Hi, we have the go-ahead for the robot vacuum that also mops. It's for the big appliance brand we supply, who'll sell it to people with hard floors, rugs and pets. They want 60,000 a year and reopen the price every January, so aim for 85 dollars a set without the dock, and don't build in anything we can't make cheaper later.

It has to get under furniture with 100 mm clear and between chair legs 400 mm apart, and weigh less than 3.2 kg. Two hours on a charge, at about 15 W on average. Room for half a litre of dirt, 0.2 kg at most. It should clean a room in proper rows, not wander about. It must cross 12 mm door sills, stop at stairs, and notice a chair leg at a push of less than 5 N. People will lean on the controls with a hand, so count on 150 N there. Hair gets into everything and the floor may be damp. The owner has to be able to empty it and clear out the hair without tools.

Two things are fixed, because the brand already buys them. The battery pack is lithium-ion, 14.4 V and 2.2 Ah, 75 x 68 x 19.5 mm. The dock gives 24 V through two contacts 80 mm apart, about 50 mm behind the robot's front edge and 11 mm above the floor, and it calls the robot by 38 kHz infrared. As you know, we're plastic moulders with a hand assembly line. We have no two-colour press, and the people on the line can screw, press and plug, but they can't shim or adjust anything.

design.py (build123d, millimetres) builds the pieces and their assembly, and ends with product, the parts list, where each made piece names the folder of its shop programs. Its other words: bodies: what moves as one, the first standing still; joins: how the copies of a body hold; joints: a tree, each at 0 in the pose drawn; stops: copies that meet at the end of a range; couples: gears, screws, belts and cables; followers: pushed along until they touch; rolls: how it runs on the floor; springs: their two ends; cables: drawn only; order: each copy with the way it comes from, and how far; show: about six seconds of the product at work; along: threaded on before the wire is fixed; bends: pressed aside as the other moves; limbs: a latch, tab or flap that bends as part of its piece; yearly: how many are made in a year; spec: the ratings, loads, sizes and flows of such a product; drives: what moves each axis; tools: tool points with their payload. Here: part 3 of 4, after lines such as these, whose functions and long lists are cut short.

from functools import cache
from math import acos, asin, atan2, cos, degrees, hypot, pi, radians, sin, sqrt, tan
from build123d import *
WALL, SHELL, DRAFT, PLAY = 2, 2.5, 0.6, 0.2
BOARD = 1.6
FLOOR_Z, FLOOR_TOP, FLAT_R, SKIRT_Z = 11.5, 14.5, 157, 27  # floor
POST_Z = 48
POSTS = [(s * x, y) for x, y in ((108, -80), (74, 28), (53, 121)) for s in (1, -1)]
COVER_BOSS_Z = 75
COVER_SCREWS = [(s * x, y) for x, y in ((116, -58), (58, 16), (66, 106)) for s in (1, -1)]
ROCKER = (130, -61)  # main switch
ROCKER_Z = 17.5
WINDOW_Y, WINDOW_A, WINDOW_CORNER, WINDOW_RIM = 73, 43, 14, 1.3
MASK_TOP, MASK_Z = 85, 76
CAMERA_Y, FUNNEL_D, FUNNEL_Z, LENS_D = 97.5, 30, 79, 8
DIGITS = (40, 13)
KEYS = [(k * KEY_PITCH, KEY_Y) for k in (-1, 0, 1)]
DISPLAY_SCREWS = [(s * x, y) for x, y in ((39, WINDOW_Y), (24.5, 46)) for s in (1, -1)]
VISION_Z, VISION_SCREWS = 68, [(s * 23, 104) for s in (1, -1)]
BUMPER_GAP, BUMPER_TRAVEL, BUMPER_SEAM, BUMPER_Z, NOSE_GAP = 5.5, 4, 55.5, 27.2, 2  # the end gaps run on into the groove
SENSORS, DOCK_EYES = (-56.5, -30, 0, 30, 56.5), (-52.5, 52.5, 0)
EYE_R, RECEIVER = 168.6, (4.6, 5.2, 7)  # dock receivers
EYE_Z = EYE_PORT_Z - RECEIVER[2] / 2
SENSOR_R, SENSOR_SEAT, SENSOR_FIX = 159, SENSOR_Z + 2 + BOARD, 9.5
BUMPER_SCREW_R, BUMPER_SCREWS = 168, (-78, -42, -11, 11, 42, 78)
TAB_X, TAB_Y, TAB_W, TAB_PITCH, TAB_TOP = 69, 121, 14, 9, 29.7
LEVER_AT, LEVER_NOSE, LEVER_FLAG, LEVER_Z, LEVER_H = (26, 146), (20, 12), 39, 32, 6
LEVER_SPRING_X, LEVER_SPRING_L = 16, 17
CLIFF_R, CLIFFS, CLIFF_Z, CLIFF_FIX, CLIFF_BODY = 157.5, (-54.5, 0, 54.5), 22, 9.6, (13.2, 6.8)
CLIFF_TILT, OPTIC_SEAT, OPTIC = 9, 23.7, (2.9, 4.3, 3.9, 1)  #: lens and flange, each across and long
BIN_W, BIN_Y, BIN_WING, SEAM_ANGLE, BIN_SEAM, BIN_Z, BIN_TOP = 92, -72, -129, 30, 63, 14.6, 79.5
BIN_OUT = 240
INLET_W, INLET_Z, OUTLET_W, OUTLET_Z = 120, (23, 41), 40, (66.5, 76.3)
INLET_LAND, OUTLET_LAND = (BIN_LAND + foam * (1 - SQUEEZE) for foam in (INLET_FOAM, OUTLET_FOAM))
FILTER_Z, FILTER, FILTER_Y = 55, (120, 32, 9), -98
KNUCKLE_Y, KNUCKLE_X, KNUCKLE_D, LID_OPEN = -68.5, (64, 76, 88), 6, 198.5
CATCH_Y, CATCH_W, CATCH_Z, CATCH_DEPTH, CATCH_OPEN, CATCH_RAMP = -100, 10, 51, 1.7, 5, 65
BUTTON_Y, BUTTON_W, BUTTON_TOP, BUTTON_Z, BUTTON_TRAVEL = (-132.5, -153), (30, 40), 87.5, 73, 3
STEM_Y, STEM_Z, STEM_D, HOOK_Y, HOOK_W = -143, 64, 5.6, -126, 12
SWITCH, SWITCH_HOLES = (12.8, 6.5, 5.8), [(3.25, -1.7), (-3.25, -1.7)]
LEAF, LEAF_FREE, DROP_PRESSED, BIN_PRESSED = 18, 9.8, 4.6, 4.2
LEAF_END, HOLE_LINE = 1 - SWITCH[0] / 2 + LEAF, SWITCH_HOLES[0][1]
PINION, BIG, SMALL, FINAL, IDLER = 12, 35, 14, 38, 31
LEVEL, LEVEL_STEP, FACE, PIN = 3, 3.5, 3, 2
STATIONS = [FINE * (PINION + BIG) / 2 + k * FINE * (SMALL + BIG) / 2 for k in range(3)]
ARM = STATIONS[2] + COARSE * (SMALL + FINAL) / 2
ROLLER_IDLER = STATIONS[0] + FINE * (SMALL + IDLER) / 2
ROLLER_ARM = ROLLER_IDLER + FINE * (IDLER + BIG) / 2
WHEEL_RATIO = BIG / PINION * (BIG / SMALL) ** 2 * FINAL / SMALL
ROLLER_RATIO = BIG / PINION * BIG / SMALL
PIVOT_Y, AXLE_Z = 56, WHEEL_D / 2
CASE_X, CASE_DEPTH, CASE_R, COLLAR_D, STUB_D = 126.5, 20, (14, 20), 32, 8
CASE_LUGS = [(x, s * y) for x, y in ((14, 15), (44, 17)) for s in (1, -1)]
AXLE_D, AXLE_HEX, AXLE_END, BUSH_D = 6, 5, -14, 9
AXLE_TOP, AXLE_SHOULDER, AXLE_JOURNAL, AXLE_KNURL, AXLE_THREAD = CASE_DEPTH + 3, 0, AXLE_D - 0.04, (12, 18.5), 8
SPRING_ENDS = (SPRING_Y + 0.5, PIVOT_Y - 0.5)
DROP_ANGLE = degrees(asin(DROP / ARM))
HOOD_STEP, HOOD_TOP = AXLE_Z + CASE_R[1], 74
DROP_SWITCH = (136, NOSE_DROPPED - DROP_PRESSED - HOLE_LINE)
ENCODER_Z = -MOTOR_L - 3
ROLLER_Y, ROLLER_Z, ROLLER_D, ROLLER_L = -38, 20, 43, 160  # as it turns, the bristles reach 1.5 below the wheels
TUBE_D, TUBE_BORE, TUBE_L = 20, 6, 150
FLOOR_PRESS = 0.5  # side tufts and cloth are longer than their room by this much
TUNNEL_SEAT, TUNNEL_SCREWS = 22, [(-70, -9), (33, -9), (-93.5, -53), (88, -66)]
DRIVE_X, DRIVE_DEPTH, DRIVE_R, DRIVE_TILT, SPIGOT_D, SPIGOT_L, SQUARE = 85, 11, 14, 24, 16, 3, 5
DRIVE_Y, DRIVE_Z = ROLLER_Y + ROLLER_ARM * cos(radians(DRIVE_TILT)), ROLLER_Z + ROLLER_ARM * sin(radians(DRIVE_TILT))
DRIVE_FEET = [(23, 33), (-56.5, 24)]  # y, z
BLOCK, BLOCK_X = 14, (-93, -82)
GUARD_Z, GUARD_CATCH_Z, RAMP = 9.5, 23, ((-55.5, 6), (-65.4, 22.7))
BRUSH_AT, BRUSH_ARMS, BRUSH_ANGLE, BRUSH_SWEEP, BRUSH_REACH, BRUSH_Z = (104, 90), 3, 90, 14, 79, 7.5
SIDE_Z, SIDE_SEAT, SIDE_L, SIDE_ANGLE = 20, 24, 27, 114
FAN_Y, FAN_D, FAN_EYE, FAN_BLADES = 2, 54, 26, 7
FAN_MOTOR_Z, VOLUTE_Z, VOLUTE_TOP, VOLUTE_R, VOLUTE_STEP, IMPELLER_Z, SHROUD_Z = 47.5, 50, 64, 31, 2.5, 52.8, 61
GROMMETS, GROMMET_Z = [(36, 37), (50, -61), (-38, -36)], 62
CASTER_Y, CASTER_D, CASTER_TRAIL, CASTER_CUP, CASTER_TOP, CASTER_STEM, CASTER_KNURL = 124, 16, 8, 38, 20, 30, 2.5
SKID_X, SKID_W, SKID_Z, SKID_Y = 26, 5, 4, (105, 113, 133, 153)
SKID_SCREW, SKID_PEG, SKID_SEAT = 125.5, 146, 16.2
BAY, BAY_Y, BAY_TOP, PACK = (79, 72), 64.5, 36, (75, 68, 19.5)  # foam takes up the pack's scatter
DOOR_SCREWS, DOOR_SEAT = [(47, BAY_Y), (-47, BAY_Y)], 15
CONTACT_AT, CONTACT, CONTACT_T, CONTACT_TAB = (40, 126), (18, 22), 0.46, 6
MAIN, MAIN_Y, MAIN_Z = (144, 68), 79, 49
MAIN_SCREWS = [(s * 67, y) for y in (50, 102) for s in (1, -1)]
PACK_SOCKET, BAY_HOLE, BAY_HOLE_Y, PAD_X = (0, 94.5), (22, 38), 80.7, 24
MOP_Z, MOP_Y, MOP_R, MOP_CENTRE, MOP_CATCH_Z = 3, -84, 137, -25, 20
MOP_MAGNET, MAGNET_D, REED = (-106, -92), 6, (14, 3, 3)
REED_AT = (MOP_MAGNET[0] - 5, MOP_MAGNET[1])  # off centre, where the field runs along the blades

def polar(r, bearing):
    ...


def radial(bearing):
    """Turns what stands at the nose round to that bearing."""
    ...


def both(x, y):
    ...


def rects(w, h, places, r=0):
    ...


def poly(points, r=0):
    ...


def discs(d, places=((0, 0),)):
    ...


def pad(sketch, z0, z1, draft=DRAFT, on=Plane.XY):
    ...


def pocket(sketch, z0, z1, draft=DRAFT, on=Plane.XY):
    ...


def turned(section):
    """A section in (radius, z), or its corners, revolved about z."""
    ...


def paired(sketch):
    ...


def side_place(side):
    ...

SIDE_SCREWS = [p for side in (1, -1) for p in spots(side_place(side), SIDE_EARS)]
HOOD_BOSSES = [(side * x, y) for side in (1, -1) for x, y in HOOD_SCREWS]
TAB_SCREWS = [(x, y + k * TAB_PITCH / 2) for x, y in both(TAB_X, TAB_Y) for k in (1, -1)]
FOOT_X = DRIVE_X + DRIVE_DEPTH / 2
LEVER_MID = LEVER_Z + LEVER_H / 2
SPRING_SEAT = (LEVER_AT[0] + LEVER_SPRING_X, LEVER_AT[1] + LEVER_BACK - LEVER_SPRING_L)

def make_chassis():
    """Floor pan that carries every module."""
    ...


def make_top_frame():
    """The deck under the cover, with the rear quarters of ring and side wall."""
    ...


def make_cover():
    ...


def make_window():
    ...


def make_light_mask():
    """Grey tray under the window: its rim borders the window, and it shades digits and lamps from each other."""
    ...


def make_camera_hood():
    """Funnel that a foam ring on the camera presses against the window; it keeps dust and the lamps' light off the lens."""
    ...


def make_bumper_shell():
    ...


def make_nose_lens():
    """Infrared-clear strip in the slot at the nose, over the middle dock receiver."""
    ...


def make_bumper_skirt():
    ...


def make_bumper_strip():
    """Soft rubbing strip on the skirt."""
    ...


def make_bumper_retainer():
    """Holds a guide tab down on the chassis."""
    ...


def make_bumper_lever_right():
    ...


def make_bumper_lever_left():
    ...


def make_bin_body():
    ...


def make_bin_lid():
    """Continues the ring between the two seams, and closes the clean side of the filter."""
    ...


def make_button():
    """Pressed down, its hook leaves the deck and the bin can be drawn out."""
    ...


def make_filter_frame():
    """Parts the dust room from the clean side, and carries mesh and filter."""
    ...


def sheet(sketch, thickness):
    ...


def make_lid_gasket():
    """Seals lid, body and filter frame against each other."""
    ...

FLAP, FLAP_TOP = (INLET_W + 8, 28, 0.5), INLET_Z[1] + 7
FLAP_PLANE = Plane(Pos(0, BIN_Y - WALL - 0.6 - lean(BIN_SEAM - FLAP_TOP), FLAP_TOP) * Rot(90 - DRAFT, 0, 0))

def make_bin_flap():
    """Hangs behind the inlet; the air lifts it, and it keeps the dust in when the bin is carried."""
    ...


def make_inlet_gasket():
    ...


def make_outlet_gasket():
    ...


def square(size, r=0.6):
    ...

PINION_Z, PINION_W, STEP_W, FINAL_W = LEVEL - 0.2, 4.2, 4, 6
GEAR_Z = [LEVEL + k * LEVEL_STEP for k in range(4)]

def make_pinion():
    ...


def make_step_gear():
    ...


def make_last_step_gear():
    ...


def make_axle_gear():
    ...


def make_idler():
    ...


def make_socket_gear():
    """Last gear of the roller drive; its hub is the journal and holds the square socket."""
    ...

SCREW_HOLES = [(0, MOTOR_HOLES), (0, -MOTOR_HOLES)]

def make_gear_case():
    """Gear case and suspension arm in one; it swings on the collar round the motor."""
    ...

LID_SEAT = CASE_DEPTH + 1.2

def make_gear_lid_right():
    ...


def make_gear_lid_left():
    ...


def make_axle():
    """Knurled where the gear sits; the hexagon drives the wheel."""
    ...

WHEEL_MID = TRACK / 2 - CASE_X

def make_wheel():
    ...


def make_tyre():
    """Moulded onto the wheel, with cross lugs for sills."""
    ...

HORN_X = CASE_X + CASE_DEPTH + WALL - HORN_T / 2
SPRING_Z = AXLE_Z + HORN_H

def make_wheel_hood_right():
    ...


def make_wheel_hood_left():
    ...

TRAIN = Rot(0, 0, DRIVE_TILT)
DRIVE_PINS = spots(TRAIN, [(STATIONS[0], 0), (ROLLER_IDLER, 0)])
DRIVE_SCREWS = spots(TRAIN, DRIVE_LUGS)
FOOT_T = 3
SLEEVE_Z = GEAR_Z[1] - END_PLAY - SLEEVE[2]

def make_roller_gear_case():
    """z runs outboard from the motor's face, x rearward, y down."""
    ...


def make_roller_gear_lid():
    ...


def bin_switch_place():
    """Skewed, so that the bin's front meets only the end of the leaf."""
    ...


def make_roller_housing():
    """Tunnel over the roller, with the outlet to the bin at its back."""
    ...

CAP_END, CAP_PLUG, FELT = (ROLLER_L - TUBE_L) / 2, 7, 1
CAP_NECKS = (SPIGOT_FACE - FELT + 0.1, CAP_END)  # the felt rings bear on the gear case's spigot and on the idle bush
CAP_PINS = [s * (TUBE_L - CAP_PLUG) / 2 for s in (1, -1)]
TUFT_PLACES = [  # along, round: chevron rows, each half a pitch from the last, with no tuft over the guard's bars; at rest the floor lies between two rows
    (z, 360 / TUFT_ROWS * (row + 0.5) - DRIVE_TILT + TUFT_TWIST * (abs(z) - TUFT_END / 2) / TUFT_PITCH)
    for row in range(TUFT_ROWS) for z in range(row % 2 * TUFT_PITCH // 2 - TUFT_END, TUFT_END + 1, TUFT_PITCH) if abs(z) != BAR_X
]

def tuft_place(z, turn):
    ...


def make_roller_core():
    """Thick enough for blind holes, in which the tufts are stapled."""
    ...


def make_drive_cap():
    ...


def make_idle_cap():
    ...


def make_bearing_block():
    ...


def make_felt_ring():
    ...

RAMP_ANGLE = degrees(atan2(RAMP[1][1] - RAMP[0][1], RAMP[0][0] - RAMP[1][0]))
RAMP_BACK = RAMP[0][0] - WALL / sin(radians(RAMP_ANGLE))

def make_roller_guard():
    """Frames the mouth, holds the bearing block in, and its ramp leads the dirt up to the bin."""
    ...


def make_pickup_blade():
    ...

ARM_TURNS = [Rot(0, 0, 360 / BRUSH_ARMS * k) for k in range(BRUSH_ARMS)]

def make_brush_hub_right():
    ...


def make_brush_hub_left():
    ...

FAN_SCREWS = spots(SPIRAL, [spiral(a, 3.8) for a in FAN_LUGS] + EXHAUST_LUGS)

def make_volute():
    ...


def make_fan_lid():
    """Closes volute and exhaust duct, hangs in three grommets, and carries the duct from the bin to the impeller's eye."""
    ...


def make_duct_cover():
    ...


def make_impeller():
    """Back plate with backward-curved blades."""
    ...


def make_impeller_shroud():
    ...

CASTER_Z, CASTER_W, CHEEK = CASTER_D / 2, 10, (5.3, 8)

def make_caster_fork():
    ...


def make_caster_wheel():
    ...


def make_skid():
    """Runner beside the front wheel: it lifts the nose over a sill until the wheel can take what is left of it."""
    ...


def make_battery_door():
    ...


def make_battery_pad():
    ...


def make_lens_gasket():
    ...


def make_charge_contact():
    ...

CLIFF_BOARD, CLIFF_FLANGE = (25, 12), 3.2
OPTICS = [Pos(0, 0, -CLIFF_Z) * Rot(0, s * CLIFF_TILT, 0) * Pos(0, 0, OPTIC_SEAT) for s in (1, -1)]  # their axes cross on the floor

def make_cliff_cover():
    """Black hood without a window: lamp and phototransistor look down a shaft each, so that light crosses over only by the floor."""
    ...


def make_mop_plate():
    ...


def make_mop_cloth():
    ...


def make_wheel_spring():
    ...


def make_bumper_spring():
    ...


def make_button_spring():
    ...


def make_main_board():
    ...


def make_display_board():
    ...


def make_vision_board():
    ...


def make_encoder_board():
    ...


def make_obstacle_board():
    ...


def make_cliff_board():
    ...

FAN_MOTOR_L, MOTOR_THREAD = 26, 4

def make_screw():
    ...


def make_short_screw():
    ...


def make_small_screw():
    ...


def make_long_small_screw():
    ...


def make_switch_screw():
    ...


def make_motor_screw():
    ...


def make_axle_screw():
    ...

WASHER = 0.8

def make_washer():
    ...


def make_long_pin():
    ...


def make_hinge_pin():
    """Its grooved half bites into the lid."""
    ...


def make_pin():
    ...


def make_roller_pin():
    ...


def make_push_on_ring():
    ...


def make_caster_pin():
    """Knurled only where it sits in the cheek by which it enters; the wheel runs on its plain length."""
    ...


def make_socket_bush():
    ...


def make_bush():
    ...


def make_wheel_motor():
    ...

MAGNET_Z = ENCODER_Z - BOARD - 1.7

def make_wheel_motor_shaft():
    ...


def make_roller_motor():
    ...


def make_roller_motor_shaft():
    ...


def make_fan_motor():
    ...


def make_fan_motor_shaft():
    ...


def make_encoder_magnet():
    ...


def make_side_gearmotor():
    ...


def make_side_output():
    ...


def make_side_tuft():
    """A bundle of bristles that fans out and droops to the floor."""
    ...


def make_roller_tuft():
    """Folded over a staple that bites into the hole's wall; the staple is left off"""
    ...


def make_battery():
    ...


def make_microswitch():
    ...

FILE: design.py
def switch_leaf(lift):
    """The hinged lever with its end so far from the holes; past level it bends over the case's edge. Drawn as a plain leaf"""
    x, y, t = SWITCH[0] / 2, SWITCH[1] / 2, 0.2
    end = (LEAF_END, HOLE_LINE + lift - t)
    under = [(2.5 - x, y + 0.4), end] if end[1] > y else [(2.5 - x, y + 0.4), (x, y + 0.02), end]
    with BuildPart() as p:
        pad(poly([(1 - x, y), (2.5 - x, y), *under, *((u, v + t) for u, v in under[::-1]), (1 - x, y + 0.4 + t)]), 1, SWITCH[2] - 1, 0)
    return p.part


def make_drop_switch_leaf():
    return switch_leaf(LEAF_FREE)


def make_bin_switch_leaf():
    return switch_leaf(BIN_PRESSED + 0.3)


def make_main_switch():
    with BuildPart() as p:
        pad(rects(21, 15, [(0, 0)]), 0, 2, 0)
        pad(rects(19, 12.7, [(0, 0)]), 0, -11, 0)
        pad(rects(0.8, 4.8, both(3.5, 0)), -11, -17.1, 0)
        pad(poly([(-8.3, 2), (8.3, 2), (8.3, 5.1), (0, 3.1), (-8.3, 3.1)]), -5, 5, 0, Plane.XZ)
        pad(paired(poly([(9.5, -WALL - 0.05), (10, -WALL - 0.05), (9.5, -7)])), -2, 2, 0, Plane.XZ)
    return p.part


def make_mop_magnet():
    return sheet(discs(MAGNET_D), 5)


def make_reed_switch():
    return sheet(rects(*REED[:2], [(0, 0)], 0.6), REED[2])


def make_light_barrier():
    with BuildPart() as p:
        pad(rects(5, 10, [(0, 0)]), 0, -10, 0)
        pocket(rects(6, 3.6, [(0, 0)]), -3, -10, 0)
    return p.part


def optic():
    """A 3 mm leaded package that looks down; its leads are drawn as far as the board"""
    lens, length, flange, rim = OPTIC
    leads = (CLIFF_Z + CLIFF_FLANGE) / cos(radians(CLIFF_TILT)) - OPTIC_SEAT
    with BuildPart() as p:
        with Locations((0, 0, lens / 2 - length)):
            Sphere(lens / 2)
        pad(discs(lens), lens / 2 - length, 0, 0)
        pad(discs(flange), 0, rim, 0)
        pad(rects(0.4, 0.5, [(0, 1.27), (0, -1.27)]), rim, leads, 0)
    return p.part


def make_cliff_lamp():
    return optic()


def make_cliff_phototransistor():
    return optic()


def make_dock_receiver():
    with BuildPart() as p:
        pad(rects(*RECEIVER[:2], [(0, 0)]), 0, RECEIVER[2], 0)
    return p.part


def make_camera():
    top, r = FUNNEL_Z - VISION_Z, LENS_D / 2
    with BuildPart() as p:
        pad(square(14, 1), 0, 4, 0)
        add(turned([(0, 4), (6.5, 4), (6.5, top - 2.5), (r, top - 2.5), (r, top + 0.8), (2.4, top + 0.8), (2, top + 0.1), (1, top + 0.5), (0, top + 0.6)]))
    return p.part


def make_digits():
    """Four seven-segment digits and a colon."""
    top, centres = MASK_TOP - MASK_Z - 0.5, (-15, -6, 6, 15)
    with BuildPart() as p:
        pad(rects(*DIGITS, [(0, 0)]), 0, top, 0)
        across = rects(4, 0.9, [(x, y) for x in centres for y in (-4.8, 0, 4.8)])
        upright = rects(0.9, 3.6, [(x + u, v) for x in centres for u in (-2.7, 2.7) for v in (-2.4, 2.4)])
        for segments in (across, upright, discs(1.2, [(0, 2), (0, -2)])):
            pocket(segments, top, top - 0.3, 0)
    return p.part


def make_key_pad():
    return sheet(rects(8, 6, [(0, 0)], 1), MASK_TOP - WALL - MASK_Z + 0.5)


def make_grommet():
    return turned([(2.5, 0), (5, 0), (5.5, 0.5), (5.5, 2), (4, 2), (4, 4), (5.5, 4), (5.5, 5.5), (5, 6), (2.5, 6)])


MESH = 0.3


def make_mesh():
    return sheet(rects(FILTER[0] - 0.8, FILTER[1] - 0.8, [(0, 0)], 0.6), MESH)


def make_filter():
    w, d, h = FILTER
    pleats = 19
    pitch = (w - 6) / pleats
    with BuildPart() as p:
        pad(rects(w, d, [(0, 0)], 0.6) - rects(w - 4, d - 4, [(0, 0)]), 0, h, 0)
        folds = [(3 - w / 2 + k * pitch / 2, 0.6 if k % 2 else h - 1.6) for k in range(2 * pleats + 1)]
        folds = [(1 - w / 2, h - 1.6), *folds, (w / 2 - 1, h - 1.6)]
        pad(poly(folds + [(x, z + 1) for x, z in folds[::-1]]), 1 - d / 2, d / 2 - 1, 0, Plane.XZ)
    return p.part


# ---- Where the copies stand; of a pair, the right-hand copy comes first

SIDES = (1, -1)
UP, DOWN, AHEAD, BACK, RIGHT, LEFT = (0, 0, 1), (0, 0, -1), (0, 1, 0), (0, -1, 0), (1, 0, 0), (-1, 0, 0)
FLIP = Rot(0, 180, 0)


def frame(origin, x, z):
    return Plane(origin, x_dir=x, z_dir=z).location


def above(places, z):
    return [Pos(x, y, z) for x, y in places]


def below(places, z):
    return [Pos(x, y, z) * FLIP for x, y in places]


def within(frames, places):
    return [f * p for f in frames for p in places]


def middle(heights):
    return sum(heights) / 2


ARMS = [frame((s * CASE_X, PIVOT_Y, AXLE_Z), BACK, (s, 0, 0)) for s in SIDES]
AXLES = [a * Pos(ARM, 0, 0) for a in ARMS]
ENCODERS = [frame((s * (CASE_X + ENCODER_Z), PIVOT_Y, AXLE_Z), (0, -s, 0), (-s, 0, 0)) for s in SIDES]
DROP_SWITCHES = [Pos(*DROP_SWITCH, HOOD_STEP + WALL), Pos(-DROP_SWITCH[0], DROP_SWITCH[1], HOOD_STEP + WALL + SWITCH[2]) * FLIP]
BIN_SWITCH_AT = bin_switch_place()
HINGE_PINS = [frame((s * KNUCKLE_X[0], KNUCKLE_Y, BIN_SEAM), AHEAD, (s, 0, 0)) for s in SIDES]
DRIVE = frame((DRIVE_X, DRIVE_Y, DRIVE_Z), BACK, RIGHT)
DRIVE_TRAIN = DRIVE * TRAIN
ROLLER = DRIVE_TRAIN * Pos(ROLLER_ARM, 0, -DRIVE_X)
CAPS = [ROLLER * Pos(0, 0, TUBE_L / 2), ROLLER * FLIP * Pos(0, 0, TUBE_L / 2)]
BLOCK_AT = frame((BLOCK_X[1], ROLLER_Y, ROLLER_Z), AHEAD, LEFT)
BLADE_AT = Pos(0, RAMP_BACK, RAMP[0][1]) * Rot(180 - RAMP_ANGLE, 0, 0)
BRUSHES = [Location((s * BRUSH_AT[0], BRUSH_AT[1], 0), (0, 0, s * BRUSH_ANGLE)) for s in SIDES]
SIDE_TUFTS = [b * Rot(0, 0, 90 - 90 * s) * turn * Pos(0, s * BRUSH_SWEEP, BRUSH_Z) for s, b in zip(SIDES, BRUSHES) for turn in ARM_TURNS]
FAN = Pos(0, FAN_Y, 0)
FAN_MOTOR = FAN * Pos(0, 0, FAN_MOTOR_Z)
LEVERS = both(*LEVER_AT)
BARRIERS = both(LEVER_AT[0], LEVER_AT[1] - LEVER_FLAG)
OBSTACLES = [radial(b) * Pos(0, SENSOR_R, SENSOR_SEAT) * FLIP for b in SENSORS]
RECEIVERS = [radial(b) * Pos(0, EYE_R, EYE_Z) for b in DOCK_EYES]  # each faces outward, through its port
CLIFF_COVERS = [radial(b) * Pos(0, CLIFF_R, CLIFF_Z) for b in CLIFFS]
CLIFF_BOARDS = [c * Pos(0, 0, CLIFF_FLANGE) for c in CLIFF_COVERS]
MAIN_AT, DISPLAY_AT, VISION_AT = Pos(0, MAIN_Y, MAIN_Z), Pos(0, WINDOW_Y, MASK_Z - BOARD), Pos(0, CAMERA_Y, VISION_Z - BOARD)
CASTER_AXLE = (0, CASTER_Y - CASTER_TRAIL, CASTER_Z)
LEVER_TOP = LEVER_Z + LEVER_H + PLAY
PACK_FACES = (AHEAD, BACK, RIGHT, LEFT)
PACK_PADS = above(both(PAD_X, BAY_Y), FLOOR_TOP + PACK[2]) + [frame((x * PACK[0] / 2, BAY_Y + y * PACK[1] / 2, FLOOR_TOP + PACK[2] / 2), UP, (x, y, 0)) for x, y, _ in PACK_FACES]

FASTENERS = {  # piece: {what it holds: places}
    "Screw": {
        "frame": below(POSTS, POST_Z - WALL),
        "hoods": above(HOOD_BOSSES, AXLE_Z + 1.5 + WALL),
        "roller drive": [Pos(FOOT_X, y, z + FOOT_T) for y, z in DRIVE_FEET],
        "main board": above(MAIN_SCREWS, MAIN_Z + BOARD),
        "bumper": below([polar(BUMPER_SCREW_R, b) for b in BUMPER_SCREWS], BUMPER_SEAM - WALL),
        "retainers": above(TAB_SCREWS, TAB_TOP + PLAY + WALL),
        "door": below(DOOR_SCREWS, DOOR_SEAT - WALL),
        "cover": below(COVER_SCREWS, COVER_BOSS_Z - WALL),
        "tunnel": above(TUNNEL_SCREWS, TUNNEL_SEAT + WALL),
        "side motors": above(SIDE_SCREWS, SIDE_SEAT + WALL),
    },
    "Short screw": {
        "levers": above(LEVERS, LEVER_TOP + WASHER),
        "caster": [Pos(0, CASTER_Y, CASTER_STEM + WASHER)],
        "button": below([(0, STEM_Y)], STEM_Z - WASHER),
    },
    "Small screw": {
        "right lid": within(ARMS[:1], above(CASE_LUGS, LID_SEAT)),
        "left lid": within(ARMS[1:], above(CASE_LUGS, LID_SEAT)),
        "roller lid": within([DRIVE], above(DRIVE_SCREWS, DRIVE_DEPTH + WALL)),
        "fan lid": within([FAN], above(FAN_SCREWS, VOLUTE_TOP + WALL)),
        "display": below(DISPLAY_SCREWS, MASK_Z - BOARD),
        "vision": below(VISION_SCREWS, VISION_Z - BOARD),
        "obstacles": within(OBSTACLES, [Pos(-SENSOR_FIX, 0, BOARD)]),
    },
    "Long small screw": {
        "fan": above(GROMMETS, GROMMET_Z + 6 + WASHER),
        "skids": above(both(SKID_X, SKID_SCREW), SKID_SEAT),
        "cliffs": within(CLIFF_BOARDS, [Pos(CLIFF_FIX, 0, BOARD)]),
    },
    "Switch screw": {
        **{f"{side} switch": [Pos(s * (DROP_SWITCH[0] + SWITCH_HOLES[1][0]), DROP_SWITCH[1] + SWITCH_HOLES[1][1], HOOD_STEP + WALL + SWITCH[2])] for s, side in zip(SIDES, ("right", "left"))},
        "bin switch": [BIN_SWITCH_AT * Pos(*SWITCH_HOLES[1], SWITCH[2])],
    },
    "Motor screw": {
        "right motor": within(ARMS[:1], above(SCREW_HOLES, WALL)),
        "left motor": within(ARMS[1:], above(SCREW_HOLES, WALL)),
        "roller motor": within([DRIVE_TRAIN], above(SCREW_HOLES, WALL)),
        "fan motor": within([FAN_MOTOR], above(SCREW_HOLES, WALL)),
        "brushes": below(both(*BRUSH_AT), BRUSH_Z - 2),
    },
    "Washer": {
        "fan washers": above(GROMMETS, GROMMET_Z + 6),
        "lever washers": above(LEVERS, LEVER_TOP),
        "caster washer": [Pos(0, CASTER_Y, CASTER_STEM)],
        "button washer": below([(0, STEM_Y)], STEM_Z),
    },
}


def fitted(piece, shape):
    return [place * shape for places in FASTENERS[piece].values() for place in places]


def each(places, shape):
    return [place * shape for place in places]


if __name__ == "__main__":
    assembly = Compound(children=[
        Location() * make_chassis(),  # Chassis-1
        Location() * make_top_frame(),  # Top frame-1
        Location() * make_cover(),  # Cover-1
        Location() * make_window(),  # Window-1
        Location() * make_light_mask(),  # Light mask-1
        DISPLAY_AT * make_display_board(),  # Display board-1
        Pos(0, WINDOW_Y, MASK_Z) * make_digits(),  # Digits-1
        *each(above(KEYS, MASK_Z), make_key_pad()),  # Key pad
        VISION_AT * make_vision_board(),  # Vision board-1
        Pos(0, CAMERA_Y, VISION_Z) * make_camera(),  # Camera-1
        Pos(0, CAMERA_Y, 0) * make_camera_hood(),  # Camera hood-1
        Pos(0, CAMERA_Y, FUNNEL_Z - 2.5) * make_lens_gasket(),  # Lens gasket-1
        Location() * make_bumper_shell(),  # Bumper shell-1
        Location() * make_bumper_skirt(),  # Bumper skirt-1
        Location() * make_bumper_strip(),  # Bumper strip-1
        Location() * make_nose_lens(),  # Nose lens-1
        *each(OBSTACLES, make_obstacle_board()),  # Obstacle board
        *each(RECEIVERS, make_dock_receiver()),  # Dock receiver
        *each(above(both(TAB_X, TAB_Y), TAB_TOP + PLAY), make_bumper_retainer()),  # Bumper retainer
        Pos(*LEVERS[0], LEVER_Z) * make_bumper_lever_right(),  # Bumper lever right-1
        Pos(*LEVERS[1], LEVER_Z) * make_bumper_lever_left(),  # Bumper lever left-1
        *each([frame((x, y, LEVER_MID), RIGHT, AHEAD) for x, y in both(*SPRING_SEAT)], make_bumper_spring()),  # Bumper spring
        Location() * make_bin_body(),  # Bin body-1
        Location() * make_bin_lid(),  # Bin lid-1
        *each(within([DRIVE], above(DRIVE_PINS, 0.9)), make_pin()),  # Pin
        *each(HINGE_PINS, make_hinge_pin()),  # Hinge pin
        Location() * make_button(),  # Button-1
        Pos(0, STEM_Y, BUTTON_Z - BUTTON_TRAVEL) * make_button_spring(),  # Button spring-1
        Location() * make_filter_frame(),  # Filter frame-1
        Pos(0, 0, FILTER_Z + WALL) * make_lid_gasket(),  # Lid gasket-1
        Pos(0, FILTER_Y, FILTER_Z + WALL) * make_mesh(),  # Mesh-1
        Pos(0, FILTER_Y, FILTER_Z + WALL + MESH) * make_filter(),  # Filter-1
        Location() * make_bin_flap(),  # Bin flap-1
        frame((0, INLET_LAND, middle(INLET_Z)), RIGHT, BACK) * make_inlet_gasket(),  # Inlet gasket-1
        frame((0, OUTLET_LAND, middle(OUTLET_Z)), RIGHT, BACK) * make_outlet_gasket(),  # Outlet gasket-1
        Location() * make_wheel_hood_right(),  # Wheel hood right-1
        Location() * make_wheel_hood_left(),  # Wheel hood left-1
        *each(ARMS, make_gear_case()),  # Gear case
        ARMS[0] * make_gear_lid_right(),  # Gear lid right-1
        ARMS[1] * make_gear_lid_left(),  # Gear lid left-1
        *each(ARMS, make_wheel_motor()),  # Wheel motor
        *each(ARMS, make_wheel_motor_shaft()),  # Wheel motor shaft
        *each(ENCODERS, make_encoder_board()),  # Encoder board
        *each(within(ARMS, [Pos(0, 0, MAGNET_Z) * FLIP]), make_encoder_magnet()),  # Encoder magnet
        *each(within([*ARMS, DRIVE_TRAIN], [Pos(0, 0, PINION_Z)]), make_pinion()),  # Pinion
        *each(within(ARMS, [Pos(STATIONS[k], 0, GEAR_Z[k]) for k in (0, 1)]) + [DRIVE_TRAIN * Pos(STATIONS[0], 0, LEVEL)], make_step_gear()),  # Step gear
        *each(within(ARMS, [Pos(STATIONS[2], 0, GEAR_Z[2])]), make_last_step_gear()),  # Last step gear
        *each(within(AXLES, [Rot(0, 0, 180 / FINAL)]), make_axle_gear()),  # Axle gear
        *each(within(ARMS, [Pos(x, 0, 1) for x in STATIONS]), make_long_pin()),  # Long pin
        *each(within(AXLES, [Pos(0, 0, 3), Pos(0, 0, CASE_DEPTH) * FLIP]) + [BLOCK_AT * FLIP], make_bush()),  # Bush
        *each(AXLES, make_axle()),  # Axle
        *each(within(AXLES, [Pos(0, 0, WHEEL_MID)]), make_wheel()),  # Wheel
        *each(within(AXLES, [Pos(0, 0, WHEEL_MID)]), make_tyre()),  # Tyre
        *each(within(AXLES, [Pos(0, 0, AXLE_END - WALL) * FLIP]), make_axle_screw()),  # Axle screw
        *each([frame((s * HORN_X, SPRING_ENDS[0], SPRING_Z), RIGHT, AHEAD) for s in SIDES], make_wheel_spring()),  # Wheel spring
        *each(DROP_SWITCHES, make_microswitch()),  # Drop switch
        *each(DROP_SWITCHES, make_drop_switch_leaf()),  # Drop switch leaf
        BIN_SWITCH_AT * make_microswitch(),  # Bin switch-1
        BIN_SWITCH_AT * make_bin_switch_leaf(),  # Bin switch leaf-1
        Location() * make_roller_housing(),  # Roller housing-1
        DRIVE * make_roller_gear_case(),  # Roller gear case-1
        DRIVE * make_roller_gear_lid(),  # Roller gear lid-1
        DRIVE_TRAIN * make_roller_motor(),  # Roller motor-1
        DRIVE_TRAIN * make_roller_motor_shaft(),  # Roller motor shaft-1
        DRIVE_TRAIN * Pos(ROLLER_IDLER, 0, GEAR_Z[1]) * make_idler(),  # Idler-1
        DRIVE_TRAIN * Pos(ROLLER_ARM, 0, SLEEVE_Z) * make_socket_bush(),  # Socket bush-1
        DRIVE_TRAIN * Pos(ROLLER_ARM, 0, 0) * make_socket_gear(),  # Socket gear-1
        ROLLER * make_roller_core(),  # Roller core-1
        *each([ROLLER * tuft_place(*t) for t in TUFT_PLACES], make_roller_tuft()),  # Roller tuft
        *each([ROLLER * frame((0, -TUBE_D / 2, z), RIGHT, AHEAD) for z in CAP_PINS], make_roller_pin()),  # Roller pin
        CAPS[0] * make_drive_cap(),  # Drive cap-1
        CAPS[1] * make_idle_cap(),  # Idle cap-1
        *each([cap * Pos(0, 0, neck) for cap, neck in zip(CAPS, CAP_NECKS)] + above(both(*BRUSH_AT), FLOOR_Z - FELT), make_felt_ring()),  # Felt ring
        BLOCK_AT * make_bearing_block(),  # Bearing block-1
        Location() * make_roller_guard(),  # Roller guard-1
        BLADE_AT * make_pickup_blade(),  # Pickup blade-1
        *each([side_place(s) for s in SIDES], make_side_gearmotor()),  # Side gearmotor
        *each(BRUSHES, make_side_output()),  # Side output
        BRUSHES[0] * make_brush_hub_right(),  # Brush hub right-1
        BRUSHES[1] * make_brush_hub_left(),  # Brush hub left-1
        *each(SIDE_TUFTS, make_side_tuft()),  # Side tuft
        FAN * make_volute(),  # Volute-1
        FAN * make_fan_lid(),  # Fan lid-1
        FAN * make_duct_cover(),  # Duct cover-1
        FAN * Pos(0, 0, IMPELLER_Z) * make_impeller(),  # Impeller-1
        FAN * Pos(0, 0, IMPELLER_Z + 4) * make_push_on_ring(),  # Push-on ring-1
        FAN * Pos(0, 0, SHROUD_Z) * make_impeller_shroud(),  # Impeller shroud-1
        FAN_MOTOR * make_fan_motor(),  # Fan motor-1
        FAN_MOTOR * make_fan_motor_shaft(),  # Fan motor shaft-1
        *each(above(GROMMETS, GROMMET_Z), make_grommet()),  # Grommet
        Pos(0, CASTER_Y, 0) * make_caster_fork(),  # Caster fork-1
        frame(CASTER_AXLE, AHEAD, RIGHT) * make_caster_wheel(),  # Caster wheel-1
        frame(CASTER_AXLE, AHEAD, RIGHT) * Pos(0, 0, -CHEEK[1]) * make_caster_pin(),  # Caster pin-1
        *each(above(both(SKID_X, 0), 0), make_skid()),  # Skid
        MAIN_AT * make_main_board(),  # Main board-1
        *each(above(BARRIERS, MAIN_Z), make_light_barrier()),  # Light barrier
        *each(CLIFF_COVERS, make_cliff_cover()),  # Cliff cover
        *each(within(CLIFF_COVERS, OPTICS[:1]), make_cliff_lamp()),  # Cliff lamp
        *each(within(CLIFF_COVERS, OPTICS[1:]), make_cliff_phototransistor()),  # Cliff phototransistor
        *each(CLIFF_BOARDS, make_cliff_board()),  # Cliff board
        *each(above(both(*CONTACT_AT), FLOOR_Z - CONTACT_T), make_charge_contact()),  # Charge contact
        Pos(*ROCKER, ROCKER_Z) * FLIP * make_main_switch(),  # Main switch-1
        Pos(0, BAY_Y, FLOOR_TOP) * make_battery(),  # Battery-1
        *each(PACK_PADS, make_battery_pad()),  # Battery pad
        Pos(0, BAY_Y, 0) * make_battery_door(),  # Battery door-1
        Location() * make_mop_plate(),  # Mop plate-1
        Pos(0, 0, -FLOOR_PRESS) * make_mop_cloth(),  # Mop cloth-1
        Pos(*MOP_MAGNET, MOP_Z + WALL) * make_mop_magnet(),  # Mop magnet-1
        Pos(*REED_AT, FLOOR_TOP) * make_reed_switch(),  # Reed switch-1
        *fitted("Screw", make_screw()),  # Screw
        *fitted("Short screw", make_short_screw()),  # Short screw
        *fitted("Small screw", make_small_screw()),  # Small screw
        *fitted("Long small screw", make_long_small_screw()),  # Long small screw
        *fitted("Switch screw", make_switch_screw()),  # Switch screw
        *fitted("Motor screw", make_motor_screw()),  # Motor screw
        *fitted("Washer", make_washer()),  # Washer
    ])


# ---- The product


def copies(piece, last, first=1):
    return [f"{piece}-{k}" for k in range(first, last + 1)]


def holding(*wanted):
    """The copies of screws and washers that hold these things."""
    found = []
    for piece, groups in FASTENERS.items():
        uses = [use for use, places in groups.items() for _ in places]
        found += [f"{piece}-{k}" for k, use in enumerate(uses, 1) if use in wanted]
    return found


def put(names, way=UP, travel=100):
    return {"put": [names] if isinstance(names, str) else names, "from": list(way), "travel": travel}


def group(name, first, *steps):
    return {"group": name, "steps": [{"put": [first]}, *steps]}


def at(place, *point):
    return [round(v, 2) for v in (place * Pos(*point)).position]


def way(place, *direction):
    return [round(v, 4) for v in (place * Pos(*direction)).position - place.position]


def hinge(name, on, point, axis, **more):
    return {"name": name, "type": "hinge", "on": on, "moves": name, "at": list(point), "axis": list(axis), **more}


def mesh(follows, drive, driven_teeth, driving_teeth, between):
    return {"follows": follows, "drive": drive, "ratio": -driving_teeth / driven_teeth, "between": between}


def tapped(d, pitch, places, z0, z1):
    return [{"male": False, "d": d, "pitch": pitch, "from": [x, y, z0], "to": [x, y, z1]} for x, y in places]


def threaded(d, pitch, length):
    return [{"male": True, "d": d, "pitch": pitch, "from": [0, 0, 0], "to": [0, 0, -length]}]


DARK, BLACK, WHITE, GREY = "#353538 plastic", "#19191b plastic", "#ecebe4 plastic", "#77787b plastic"
MADE = {  # material, finish, pieces
    ("ABS", DARK): ["Chassis", "Top frame", "Bumper shell", "Bumper skirt", "Bin lid", "Battery door", "Wheel hood right", "Wheel hood left", "Roller housing"],
    ("ABS", "#89888d plastic"): ["Light mask"],
    ("ABS", BLACK): ["Camera hood", "Bumper retainer", "Volute", "Fan lid", "Duct cover", "Roller core", "Bearing block", "Cliff cover"],
    ("ABS", GREY): ["Wheel", "Roller guard", "Mop plate", "Filter frame"],
    ("ABS", "#cfcbcd paint"): ["Cover"],
    ("ABS", "#f1eee6 paint"): ["Button"],
    ("PC", "clear"): ["Window", "Bin body"],
    ("PC", BLACK): ["Nose lens"],
    ("PA6-GF30", BLACK): ["Gear case", "Gear lid right", "Gear lid left", "Roller gear case", "Roller gear lid"],
    ("PA6", BLACK): ["Brush hub right", "Brush hub left"],
    ("PA6", WHITE): ["Pinion", "Idler", "Impeller", "Impeller shroud"],
    ("acetal (POM)", WHITE): ["Step gear", "Last step gear", "Axle gear", "Socket gear", "Drive cap", "Idle cap", "Caster fork", "Caster wheel", "Skid", "Bumper lever right", "Bumper lever left"],
    ("TPE", "#2c2c2e rubber"): ["Tyre", "Bumper strip"],
    ("rubber EPDM", "black rubber"): ["Bin flap", "Pickup blade"],
    ("foam", "black foam"): ["Lid gasket", "Inlet gasket", "Outlet gasket", "Lens gasket", "Battery pad"],
    ("felt", "grey felt"): ["Felt ring"],
    ("felt", "#8fb4d6 felt"): ["Mop cloth"],
    ("cold-heading steel C10C", "zinc steel"): ["Axle"],
    ("brass C260", "nickel"): ["Charge contact"],
    ("spring steel", "steel"): ["Wheel spring", "Bumper spring", "Button spring"],
    ("FR4", "green"): ["Main board", "Display board", "Vision board", "Encoder board", "Obstacle board", "Cliff board"],
}
pieces = {name: {"folder": name.lower().replace(" ", "_"), "material": material, "finish": finish} for (material, finish), names in MADE.items() for name in names}
pieces["Charge contact"]["set"] = True
pieces["Axle"]["threads"] = tapped(3, 0.5, [(0, 0)], AXLE_END, AXLE_END + AXLE_THREAD)

FACE_THREADS = tapped(2.5, 0.45, SCREW_HOLES, 0, -MOTOR_THREAD)
WHEEL_MOTOR = "DC motor RS-385 12 V 5 W, 8800 rpm, with rear shaft"
ROLLER_MOTOR = "DC motor RS-385 12 V 5 W, 8800 rpm"
FAN_MOTOR_NAME = "brushless motor 28 x 26 with built-in driver, 14.4 V 7 W, 12000 rpm"
SIDE_MOTOR = "geared DC motor 12 V 1 W, 50:1, 150 rpm"
MICROSWITCH = "microswitch of D2F size with 18 mm leaf lever, 30 V 0.1 A"


def bought(name, material, finish, grams, **more):
    return {"bought": name, "material": material, "finish": finish, "grams": grams, **more}


pieces |= {
    "Screw": {"bought": "TAPPING 2.9x9.5"},
    "Short screw": {"bought": "TAPPING 2.9x6.5"},
    "Small screw": {"bought": "TAPPING 2.2x6.5"},
    "Long small screw": {"bought": "TAPPING 2.2x9.5"},
    "Switch screw": {"bought": "TAPPING 2x10"},
    "Motor screw": bought("pan head screw ISO 7045 M2.5 x 5 with locking patch", "steel", "zinc steel", 0.4, threads=threaded(2.5, 0.45, 5)),
    "Axle screw": bought("pan head screw ISO 7045 M3 x 8 with locking patch", "steel", "zinc steel", 0.8, threads=threaded(3, 0.5, 8)),
    "Long pin": {"bought": "ISO2338 2x20"},
    "Pin": {"bought": "ISO2338 2x12"},
    "Main switch": {"bought": "SWITCH rocker"},
    "Hinge pin": bought("grooved pin ISO 8745 2 x 20", "steel", "zinc steel", 0.5),
    "Caster pin": bought("hinge pin 2 x 16, one end knurled over 2.5", "steel", "zinc steel", 0.4),
    "Roller pin": bought("grooved pin ISO 8740 2 x 20", "steel", "zinc steel", 0.5),
    "Push-on ring": bought("push-on spring clip for a 2.3 shaft", "spring steel", "steel", 0.05, flexible=True),
    "Washer": bought("wide washer DIN 9021 3.2 x 9", "steel", "zinc steel", 0.35),
    "Bush": bought("oil-filled sintered bronze flange bush 6 x 9 x 4", "sintered bronze", "bronze", 1.2),
    "Socket bush": bought("oil-filled sintered bronze bush 10 x 13 x 8", "sintered bronze", "bronze", 2.9),
    "Wheel motor": bought(WHEEL_MOTOR, "steel", "zinc steel", 78, threads=FACE_THREADS),
    "Wheel motor shaft": bought(WHEEL_MOTOR, "steel", "steel", 1.8),
    "Roller motor": bought(ROLLER_MOTOR, "steel", "zinc steel", 78, threads=FACE_THREADS),
    "Roller motor shaft": bought(ROLLER_MOTOR, "steel", "steel", 1.8),
    "Fan motor": bought(FAN_MOTOR_NAME, "steel", "zinc steel", 55, threads=FACE_THREADS),
    "Fan motor shaft": bought(FAN_MOTOR_NAME, "steel", "steel", 1.2),
    "Side gearmotor": bought(SIDE_MOTOR, "PA6", GREY, 50),
    "Side output": bought(SIDE_MOTOR, "brass", "brass", 5, threads=tapped(2.5, 0.45, [(0, 0)], BRUSH_Z, BRUSH_Z + 5)),
    "Encoder magnet": bought("bonded ferrite magnet disc 16 x 2.5, 26 poles", "ferrite", BLACK, 1.8),
    "Side tuft": bought("nylon bristle tuft 3 x 78", "nylon bristles", "#1d1b19 plastic", 0.55),
    "Roller tuft": bought("nylon bristle tuft 3 x 16.5 with its staple", "nylon bristles", "#d9d9d6 plastic", 0.1),
    "Battery": bought("lithium-ion battery pack 4S1P 18650, 14.4 V 2200 mAh, with protection, thermistor and pull tab", "lithium-ion cells", "#2a62b5 plastic", 210),
    "Drop switch": bought(MICROSWITCH, "PBT", BLACK, 0.6),
    "Drop switch leaf": bought(MICROSWITCH, "stainless spring steel 301", "steel", 0.1, flexible=True),
    "Bin switch": bought(MICROSWITCH, "PBT", BLACK, 0.6),
    "Bin switch leaf": bought(MICROSWITCH, "stainless spring steel 301", "steel", 0.1, flexible=True),
    "Reed switch": bought("reed switch in a plastic case 14 x 3 x 3, 0.1 A", "PBT", BLACK, 0.3),
    "Mop magnet": bought("neodymium magnet disc 6 x 5", "neodymium", "nickel", 1.1),
    "Light barrier": bought("slotted photo interrupter, 3.6 mm gap", "PC", BLACK, 0.6),
    "Cliff lamp": bought("infrared LED 3 mm, 940 nm, 1.3 V 0.06 W, 20 degree beam", "epoxy", "#7f93b8 plastic", 0.1),
    "Cliff phototransistor": bought("phototransistor 3 mm SFH 309 FA, with daylight filter", "epoxy", BLACK, 0.1),
    "Dock receiver": bought("infrared receiver 38 kHz, 3.3 V", "epoxy", BLACK, 0.4),
    "Camera": bought("VGA camera module with wide-angle lens, 3.3 V", "PC", BLACK, 3),
    "Digits": bought("four-digit seven-segment LED display 0.39 in", "epoxy", "#3b3034 plastic", 5),
    "Key pad": bought("conductive foam touch pad 8 x 6 x 7.5", "foam", "grey foam", 0.1),
    "Grommet": bought("rubber grommet 5 x 8 x 2", "rubber", "black rubber", 0.4),
    "Mesh": bought("polyester filter mesh 120 x 32", "polyester mesh", WHITE, 0.5),
    "Filter": bought("pleated air filter E10 with a soft edge band, 120 x 32 x 9", "polyester felt", WHITE, 8),
}

TUFTS = copies("Roller tuft", len(TUFT_PLACES))
bodies = {
    "body": ["Chassis-1"],
    "bumper": ["Bumper shell-1", "Bumper skirt-1", "Bumper strip-1", "Nose lens-1", *copies("Obstacle board", 5), *copies("Dock receiver", 3), *holding("bumper", "obstacles")],
    "bin": ["Bin body-1", "Filter frame-1", "Lid gasket-1", "Mesh-1", "Filter-1", "Bin flap-1"],
    "bin lid": ["Bin lid-1", "Hinge pin-1", "Hinge pin-2"],
    "button": ["Button-1", *holding("button", "button washer")],
    "roller": ["Roller core-1", "Drive cap-1", "Idle cap-1", "Roller pin-1", "Roller pin-2", "Socket gear-1", "Felt ring-1", "Felt ring-2", *TUFTS],
    "roller idler": ["Idler-1"],
    "roller gear": ["Step gear-5"],
    "roller motor": ["Roller motor shaft-1", "Pinion-3"],
    "fan": ["Fan motor shaft-1", "Impeller-1", "Impeller shroud-1", "Push-on ring-1"],
    "caster": ["Caster fork-1", "Caster pin-1", *holding("caster", "caster washer")],
    "front wheel": ["Caster wheel-1"],
}
joints = [
    # The play in its two slots also lets the bumper yaw, so that a bump at one side works only that lever
    {"name": "bumper", "type": "slide", "on": "body", "moves": "bumper", "at": [0, TAB_Y, BUMPER_Z], "axis": AHEAD, "range": [-BUMPER_TRAVEL, 0]},
    {"name": "bin", "type": "slide", "on": "body", "moves": "bin", "at": [0, BIN_Y, BIN_Z], "axis": BACK, "range": [0, BIN_OUT], "comes_out": True, "after": {"button": BUTTON_TRAVEL}},
    hinge("bin lid", "bin", (0, KNUCKLE_Y, BIN_SEAM), LEFT, range=[0, LID_OPEN], holds_by=["Bin lid-1", "Bin body-1"], after={"button": BUTTON_TRAVEL, "bin": BIN_OUT, "right catch": CATCH_OPEN, "left catch": CATCH_OPEN}),
    {"name": "button", "type": "slide", "on": "bin lid", "moves": "button", "at": [0, STEM_Y, STEM_Z], "axis": DOWN, "range": [0, BUTTON_TRAVEL]},
    hinge("roller", "body", (0, ROLLER_Y, ROLLER_Z), LEFT),
    hinge("roller idler", "body", at(DRIVE_TRAIN, ROLLER_IDLER, 0, GEAR_Z[1]), LEFT),
    hinge("roller gear", "body", at(DRIVE_TRAIN, STATIONS[0], 0, LEVEL), LEFT),
    hinge("roller motor", "body", at(DRIVE, 0, 0, 0), LEFT),
    hinge("fan", "body", at(FAN_MOTOR, 0, 0, 0), UP),
    hinge("caster", "body", (0, CASTER_Y, CASTER_TOP), UP),
    hinge("front wheel", "caster", CASTER_AXLE, LEFT),
]
couples = [
    mesh("roller idler", "roller", IDLER, BIG, ["Idler-1", "Socket gear-1"]),
    mesh("roller gear", "roller idler", SMALL, IDLER, ["Step gear-5", "Idler-1"]),
    mesh("roller motor", "roller gear", PINION, BIG, ["Pinion-3", "Step gear-5"]),
]
# A 385 motor gives 5 mN m at 8800 rpm and stalls at 33; the wheel's gears pass 70 % of it, the roller's 85 %.
# Peak is the stall torque; in use the main board holds each of these motors to 2 A, about 12 mN m
MOTOR_RATED, MOTOR_STALL, MOTOR_SPEED = 0.005, 0.033, 8800 * 6


def geared(joint, by, ratio, efficiency):
    return {"joint": joint, "by": by, "rated": round(MOTOR_RATED * ratio * efficiency, 3), "peak": round(MOTOR_STALL * ratio * efficiency, 2), "speed": round(MOTOR_SPEED / ratio), "brake": False}


drives = [
    geared("roller", ["Roller motor-1", "Roller motor shaft-1"], ROLLER_RATIO, 0.85),
    {"joint": "fan", "by": ["Fan motor-1", "Fan motor shaft-1"], "rated": 0.004, "peak": 0.01, "speed": 12000 * 6, "brake": False},
]
stops = [
    {"joint": "bumper", "at": 0, "between": ["Bumper skirt-1", "Chassis-1"]},
    {"joint": "bumper", "at": -BUMPER_TRAVEL, "between": ["Bumper skirt-1", "Chassis-1"]},
    {"joint": "bumper", "at": -BUMPER_TRAVEL, "between": ["Bumper shell-1", "Top frame-1"]},
    {"joint": "bin", "at": 0, "between": ["Bin body-1", "Chassis-1"]},
    {"joint": "bin lid", "at": 0, "between": ["Bin lid-1", "Bin body-1"]},
    {"joint": "bin lid", "at": LID_OPEN, "between": ["Bin lid-1", "Bin body-1"]},
    {"joint": "button", "at": 0, "between": [*holding("button washer"), "Bin lid-1"]},
    {"joint": "button", "at": BUTTON_TRAVEL, "between": ["Button-1", "Bin lid-1"]},
]
springs = [{"copy": "Button spring-1", "from": ["bin lid", [0, STEM_Y, BUTTON_Z - BUTTON_TRAVEL]], "to": ["button", [0, STEM_Y, BUTTON_TOP - WALL]]}]
limbs = [{"name": "flap", "of": "Bin flap-1", "box": [[-FLAP[0], BIN_Y - 9, BIN_Z], [FLAP[0], BIN_Y, FLAP_TOP - 6]], "at": at(FLAP_PLANE.location, 0, -6, 0), "axis": LEFT, "range": [0, 50]}]
followers, bends, modules = [], [["Bin switch leaf-1", "Bin body-1"]], []

joins = [
    ["Window-1", "Light mask-1", "glue"],
    ["Digits-1", "Display board-1", "solder"],
    *([pad_, "Display board-1", "glue"] for pad_ in copies("Key pad", 3)),
    ["Camera-1", "Vision board-1", "solder"],
    ["Bumper strip-1", "Bumper skirt-1", "glue"],  # primer and acrylic tape, whose thickness is left out
    ["Nose lens-1", "Bumper shell-1", "glue"],
    ["Dock receiver-1", "Bumper shell-1", "glue"],
    ["Dock receiver-2", "Bumper shell-1", "glue"],
    ["Dock receiver-3", "Nose lens-1", "glue"],
    ["Filter frame-1", "Bin body-1", "rests"],  # the shut lid presses it down through the foam ring
    ["Lid gasket-1", "Filter frame-1", "glue"],
    ["Filter-1", "Filter frame-1", "press"],  # its soft edge is a push fit by hand
    ["Bin flap-1", "Bin body-1", "glue"],
    ["Inlet gasket-1", "Roller housing-1", "glue"],
    ["Outlet gasket-1", "Fan lid-1", "glue"],
    ["Pinion-3", "Roller motor shaft-1", "press"],
    ["Pin-1", "Roller gear case-1", "press"],  # every gear pin is also shut in by a blind seat in the lid
    ["Pin-2", "Roller gear case-1", "press"],
    ["Socket bush-1", "Roller gear case-1", "press"],
    *([tuft, "Roller core-1", "press"] for tuft in TUFTS),  # a tufting machine drives each in with its staple
    ["Drive cap-1", "Roller core-1", "press"],
    ["Idle cap-1", "Roller core-1", "press"],
    *([pin, "Roller core-1", "press"] for pin in copies("Roller pin", 2)),
    ["Bush-5", "Bearing block-1", "press"],
    ["Pickup blade-1", "Roller guard-1", "glue"],
    ["Roller guard-1", "Chassis-1", "snap"],  # guard and mop plate pull off by hand, over the ramps of their barbs
    ["Impeller-1", "Fan motor shaft-1", "press"],
    ["Push-on ring-1", "Fan motor shaft-1", "clamp"],
    ["Impeller shroud-1", "Impeller-1", "weld"],  # ultrasonic; the ridges that melt are left off
    ["Duct cover-1", "Fan lid-1", "weld"],  # ultrasonic; the ridge that melts is left off
    ["Caster pin-1", "Caster fork-1", "press"],
    ["Main switch-1", "Chassis-1", "snap"],
    *([f"{part}-{k}", f"Cliff board-{k}", "solder"] for part in ("Cliff lamp", "Cliff phototransistor") for k in (1, 2, 3)),
    *([pad_, "Battery-1", "glue"] for pad_ in copies("Battery pad", len(PACK_PADS))),
    ["Mop cloth-1", "Mop plate-1", "glue"],  # hook tape is stuck to the plate, and the cloth peels off it for washing
    ["Mop magnet-1", "Mop plate-1", "glue"],
    ["Mop plate-1", "Chassis-1", "snap"],
    ["Reed switch-1", "Chassis-1", "glue"],
]

for n, (s, side) in enumerate(zip(SIDES, ("right", "left")), 1):
    arm, out, inward = ARMS[n - 1], (s, 0, 0), (-s, 0, 0)
    case, lid, hood, lever, hub = f"Gear case-{n}", f"Gear lid {side}-1", f"Wheel hood {side}-1", f"Bumper lever {side}-1", f"Brush hub {side}-1"
    motor, shaft, pinion, axle, wheel = f"Wheel motor-{n}", f"Wheel motor shaft-{n}", f"Pinion-{n}", f"Axle-{n}", f"Wheel-{n}"
    gears = [*copies("Step gear", 2 * n, 2 * n - 1), f"Last step gear-{n}", f"Axle gear-{n}"]
    pins, bushes, tufts = copies("Long pin", 3 * n, 3 * n - 2), copies("Bush", 2 * n, 2 * n - 1), copies("Side tuft", 3 * n, 3 * n - 2)
    bodies |= {
        f"{side} arm": [case, lid, motor, f"Encoder board-{n}", *pins, *bushes, *holding(f"{side} lid", f"{side} motor")],
        f"{side} motor": [shaft, pinion, f"Encoder magnet-{n}"],
        **{f"{side} gear {k + 1}": [gears[k]] for k in range(3)},
        f"{side} wheel": [axle, gears[3], wheel, f"Tyre-{n}", f"Axle screw-{n}"],
        f"{side} brush": [f"Side output-{n}", hub, *tufts, f"Felt ring-{n + 2}", holding("brushes")[n - 1]],
        f"{side} lever": [lever],
    }
    joints += [
        hinge(f"{side} arm", "body", at(arm, 0, 0, 0), RIGHT, range=[0, round(DROP_ANGLE, 1)], lifted=True),
        hinge(f"{side} wheel", f"{side} arm", at(arm, ARM, 0, WHEEL_MID), LEFT),
        *(hinge(f"{side} gear {k + 1}", f"{side} arm", at(arm, STATIONS[k], 0, GEAR_Z[k]), LEFT) for k in range(3)),
        hinge(f"{side} motor", f"{side} arm", at(arm, 0, 0, 0), LEFT),
        hinge(f"{side} brush", "body", at(BRUSHES[n - 1], 0, 0, SIDE_Z), (0, 0, s)),
        hinge(f"{side} lever", "body", (*LEVERS[n - 1], LEVER_MID), (0, 0, -s), range=[0, 11]),
    ]
    couples += [
        mesh(f"{side} gear 3", f"{side} wheel", SMALL, FINAL, gears[2:]),
        mesh(f"{side} gear 2", f"{side} gear 3", SMALL, BIG, gears[1:3]),
        mesh(f"{side} gear 1", f"{side} gear 2", SMALL, BIG, gears[:2]),
        mesh(f"{side} motor", f"{side} gear 1", PINION, BIG, [pinion, gears[0]]),
    ]
    drives += [
        geared(f"{side} wheel", [motor, shaft], WHEEL_RATIO, 0.7),
        {"joint": f"{side} brush", "by": [f"Side gearmotor-{n}", f"Side output-{n}"], "rated": 0.03, "peak": 0.1, "speed": 150 * 6, "brake": False},
    ]
    stops += [{"joint": f"{side} arm", "at": 0, "between": [case, hood]}, {"joint": f"{side} arm", "at": round(DROP_ANGLE, 1), "between": [lid, hood]}]
    followers.append({"joint": f"{side} lever", "between": [lever, "Bumper skirt-1"], "toward": -1})
    bends.append([f"Drop switch leaf-{n}", lid])
    seat_x, seat_y = s * SPRING_SEAT[0], SPRING_SEAT[1]
    springs += [
        {"copy": f"Wheel spring-{n}", "from": ["body", [s * HORN_X, SPRING_ENDS[0], SPRING_Z]], "to": [f"{side} arm", [s * HORN_X, SPRING_ENDS[1], SPRING_Z]]},
        {"copy": f"Bumper spring-{n}", "from": ["body", [seat_x, seat_y, LEVER_MID]], "to": [f"{side} lever", [seat_x, seat_y + LEVER_SPRING_L, LEVER_MID]]},
    ]
    x0, x1 = sorted((s * (BIN_W - WALL), s * (BIN_W + 1)))
    limbs.append({"name": f"{side} catch", "of": "Bin lid-1", "box": [[x0, CATCH_Y - CATCH_W, CATCH_Z - 5], [x1, CATCH_Y + CATCH_W, BIN_SEAM - 0.2]], "at": [s * (BIN_W - 0.8), CATCH_Y, BIN_SEAM - 0.2], "axis": [0, -s, 0], "range": [0, CATCH_OPEN], "after": {"button": BUTTON_TRAVEL, "bin": BIN_OUT}})
    joins += [
        [pinion, shaft, "press"],
        [f"Encoder magnet-{n}", shaft, "glue"],
        [f"Encoder board-{n}", motor, "solder"],
        *([pin, case, "press"] for pin in pins),
        [bushes[0], case, "press"],
        [bushes[1], lid, "press"],
        [gears[3], axle, "press"],
        [f"Tyre-{n}", wheel, "overmould"],
        *([tuft, hub, "glue"] for tuft in tufts),
        [f"Hinge pin-{n}", "Bin lid-1", "press"],
        [f"Light barrier-{n}", "Main board-1", "solder"],
        [f"Charge contact-{n}", "Chassis-1", "stake"],  # its two tabs are folded over
    ]
    modules += [
        group(f"{side} axle", axle, put(gears[3], out, 30)),
        group(f"{side} gear lid", lid, put(bushes[1], inward, 20)),
        {"group": f"{side} tyred wheel", "steps": [{"put": [wheel]}, {"put": [f"Tyre-{n}"], "in_place": "poured"}]},  # injected over the wheel
        group(
            f"{side} drive", case, put(bushes[0], out, 30), put([motor, shaft], inward, 30), put(holding(f"{side} motor"), out, 30), put(pinion, out, 30), put(pins, out, 30),
            *(put(gear, out, 30) for gear in gears[:3]), put(f"@{side} axle", out, 50), put(f"@{side} gear lid", out, 30), put(holding(f"{side} lid"), out, 20),
            put(f"@{side} tyred wheel", inward, 70), put(f"Axle screw-{n}", inward, 30), put(f"Encoder board-{n}", inward, 20), put(f"Encoder magnet-{n}", inward, 20),
        ),
        group(f"{side} hood", hood, put([f"Drop switch-{n}", f"Drop switch leaf-{n}"], UP, 30), put(holding(f"{side} switch"), UP, 30)),
        group(f"{side} side brush", hub, *(put(tuft, way(place, 1, 0, 0), 20) for tuft, place in zip(tufts, SIDE_TUFTS[3 * n - 3:]))),
    ]

order = [
    *modules,
    group(
        "roller drive", "Roller gear case-1", put(["Roller motor-1", "Roller motor shaft-1"], LEFT, 30), put(holding("roller motor"), RIGHT, 20), put("Pinion-3", RIGHT, 20),
        put(["Pin-1", "Pin-2", "Socket bush-1"], RIGHT, 20), put("Step gear-5", RIGHT, 20), put("Idler-1", RIGHT, 20), put("Socket gear-1", RIGHT, 20), put("Roller gear lid-1", RIGHT, 20), put(holding("roller lid"), RIGHT, 20),
    ),
    group("tunnel", "Roller housing-1", put("Inlet gasket-1", BACK, 20), put(["Bin switch-1", "Bin switch leaf-1"], UP, 30), put(holding("bin switch"), UP, 30)),
    group("bearing block", "Bearing block-1", put("Bush-5", RIGHT, 20)),
    group(
        "roller", "Roller core-1", *(put(tuft, way(ROLLER * tuft_place(*t), 0, 0, 1), 20) for tuft, t in zip(TUFTS, TUFT_PLACES)),
        put("Drive cap-1", RIGHT, 20), put("Idle cap-1", LEFT, 20), put(copies("Roller pin", 2), way(ROLLER, 0, 1, 0), 30),
        put("Felt ring-1", RIGHT, 20), put("Felt ring-2", LEFT, 20), put("@bearing block", LEFT, 20),
    ),
    group("guard", "Roller guard-1", put("Pickup blade-1", way(BLADE_AT, 0, 0, 1), 30)),
    group("impeller", "Impeller-1", put("Impeller shroud-1", UP, 20)),
    group("fan duct", "Fan lid-1", put("Duct cover-1", UP, 20), put(copies("Grommet", 3), UP, 30), put("Outlet gasket-1", BACK, 20)),
    group("fan", "Volute-1", put(["Fan motor-1", "Fan motor shaft-1"], DOWN, 30), put(holding("fan motor"), UP, 30), put("@impeller", UP, 30), put("Push-on ring-1", UP, 30), put("@fan duct", UP, 30), put(holding("fan lid"), UP, 30)),
    group("caster", "Caster fork-1", put("Caster wheel-1", DOWN, 30), put("Caster pin-1", RIGHT, 30)),
    group("main board", "Main board-1", put(copies("Light barrier", 2), DOWN, 20)),
    group(
        "bumper", "Bumper shell-1", put("Nose lens-1", DOWN, 40), put(copies("Dock receiver", 3), DOWN, 40), put(copies("Obstacle board", 5), DOWN, 40), put(holding("obstacles"), DOWN, 40),
        put("Bumper skirt-1", DOWN, 40), put(holding("bumper"), DOWN, 50), put("Bumper strip-1", AHEAD, 40),
    ),
    group("display", "Display board-1", put(["Digits-1", *copies("Key pad", 3)], UP, 20)),
    group("vision", "Vision board-1", put("Camera-1", UP, 20), put("Lens gasket-1", UP, 20)),
    group(
        "top", "Top frame-1", put("Light mask-1", UP, 30), put("Cover-1", UP, 30), put(holding("cover"), DOWN, 70), put("Window-1", UP, 20),
        put("Camera hood-1", DOWN, 70), put("@display", DOWN, 70), put(holding("display"), DOWN, 70), put("@vision", DOWN, 70), put(holding("vision"), DOWN, 70),
    ),
    group("bin top", "Bin lid-1", put("Button spring-1", UP, 30), put("Button-1", UP, 40), put(holding("button washer"), DOWN, 20), put(holding("button"), DOWN, 20)),
    group("filter", "Filter frame-1", put("Lid gasket-1", UP, 20), put("Mesh-1", UP, 20), put("Filter-1", UP, 20)),
    group("bin", "Bin body-1", {"put": ["Bin flap-1"], "path": [[0, -5, 0], [0, 0, 60]]}, put("@filter", UP, 30), put("@bin top", UP, 30), put("Hinge pin-1", LEFT, 30), put("Hinge pin-2", RIGHT, 30)),
    *(
        group(f"cliff sensor {k}", f"Cliff cover-{k}", *(put(f"{part}-{k}", way(cover * place, 0, 0, 1), 15) for part, place in zip(("Cliff lamp", "Cliff phototransistor"), OPTICS)), put(f"Cliff board-{k}", UP, 15))
        for k, cover in enumerate(CLIFF_COVERS, 1)
    ),
    group("pack", "Battery-1", put(copies("Battery pad", 2), UP, 20), *(put(f"Battery pad-{k}", face, 20) for k, face in enumerate(PACK_FACES, 3))),
    group("mop", "Mop plate-1", put("Mop magnet-1", UP, 20), put("Mop cloth-1", DOWN, 20)),
    {"put": ["Chassis-1"]},
    put([*copies("Charge contact", 2), "Main switch-1"], DOWN, 40),
    put("Reed switch-1"), *(put(f"@cliff sensor {k}") for k in (1, 2, 3)), put(holding("cliffs")),
    put(copies("Skid", 2), DOWN, 20), put(holding("skids")),
    put("@caster", DOWN, 40), put(holding("caster washer")), put(holding("caster")),
    put(["Side gearmotor-1", "Side output-1"]), put(["Side gearmotor-2", "Side output-2"]), put(holding("side motors")),
    put("@right drive"), put("@left drive"), put("@right hood"), put("@left hood"), put(holding("hoods")), put(copies("Wheel spring", 2)),
    put("@roller drive"), put(holding("roller drive")), put("@tunnel"), put(holding("tunnel")),
    put(["Bumper lever right-1", "Bumper lever left-1"]), put(holding("lever washers")), put(holding("levers")), put(copies("Bumper spring", 2)),
    put("@fan"), put(holding("fan washers")), put(holding("fan")),
    put("@bumper"), put(copies("Bumper retainer", 2)), put(holding("retainers")),
    put("@main board"), put(holding("main board")),
    put("@bin", BACK, 150),
    put("@top"), put(holding("frame"), DOWN, 60),
    put("@pack", DOWN, 40), put("Battery door-1", DOWN, 20), put(holding("door"), DOWN, 20),
    {"put": ["@roller"], "path": [[-5, 0, 0], [0, 0, -50]]}, put("@guard", DOWN, 40),
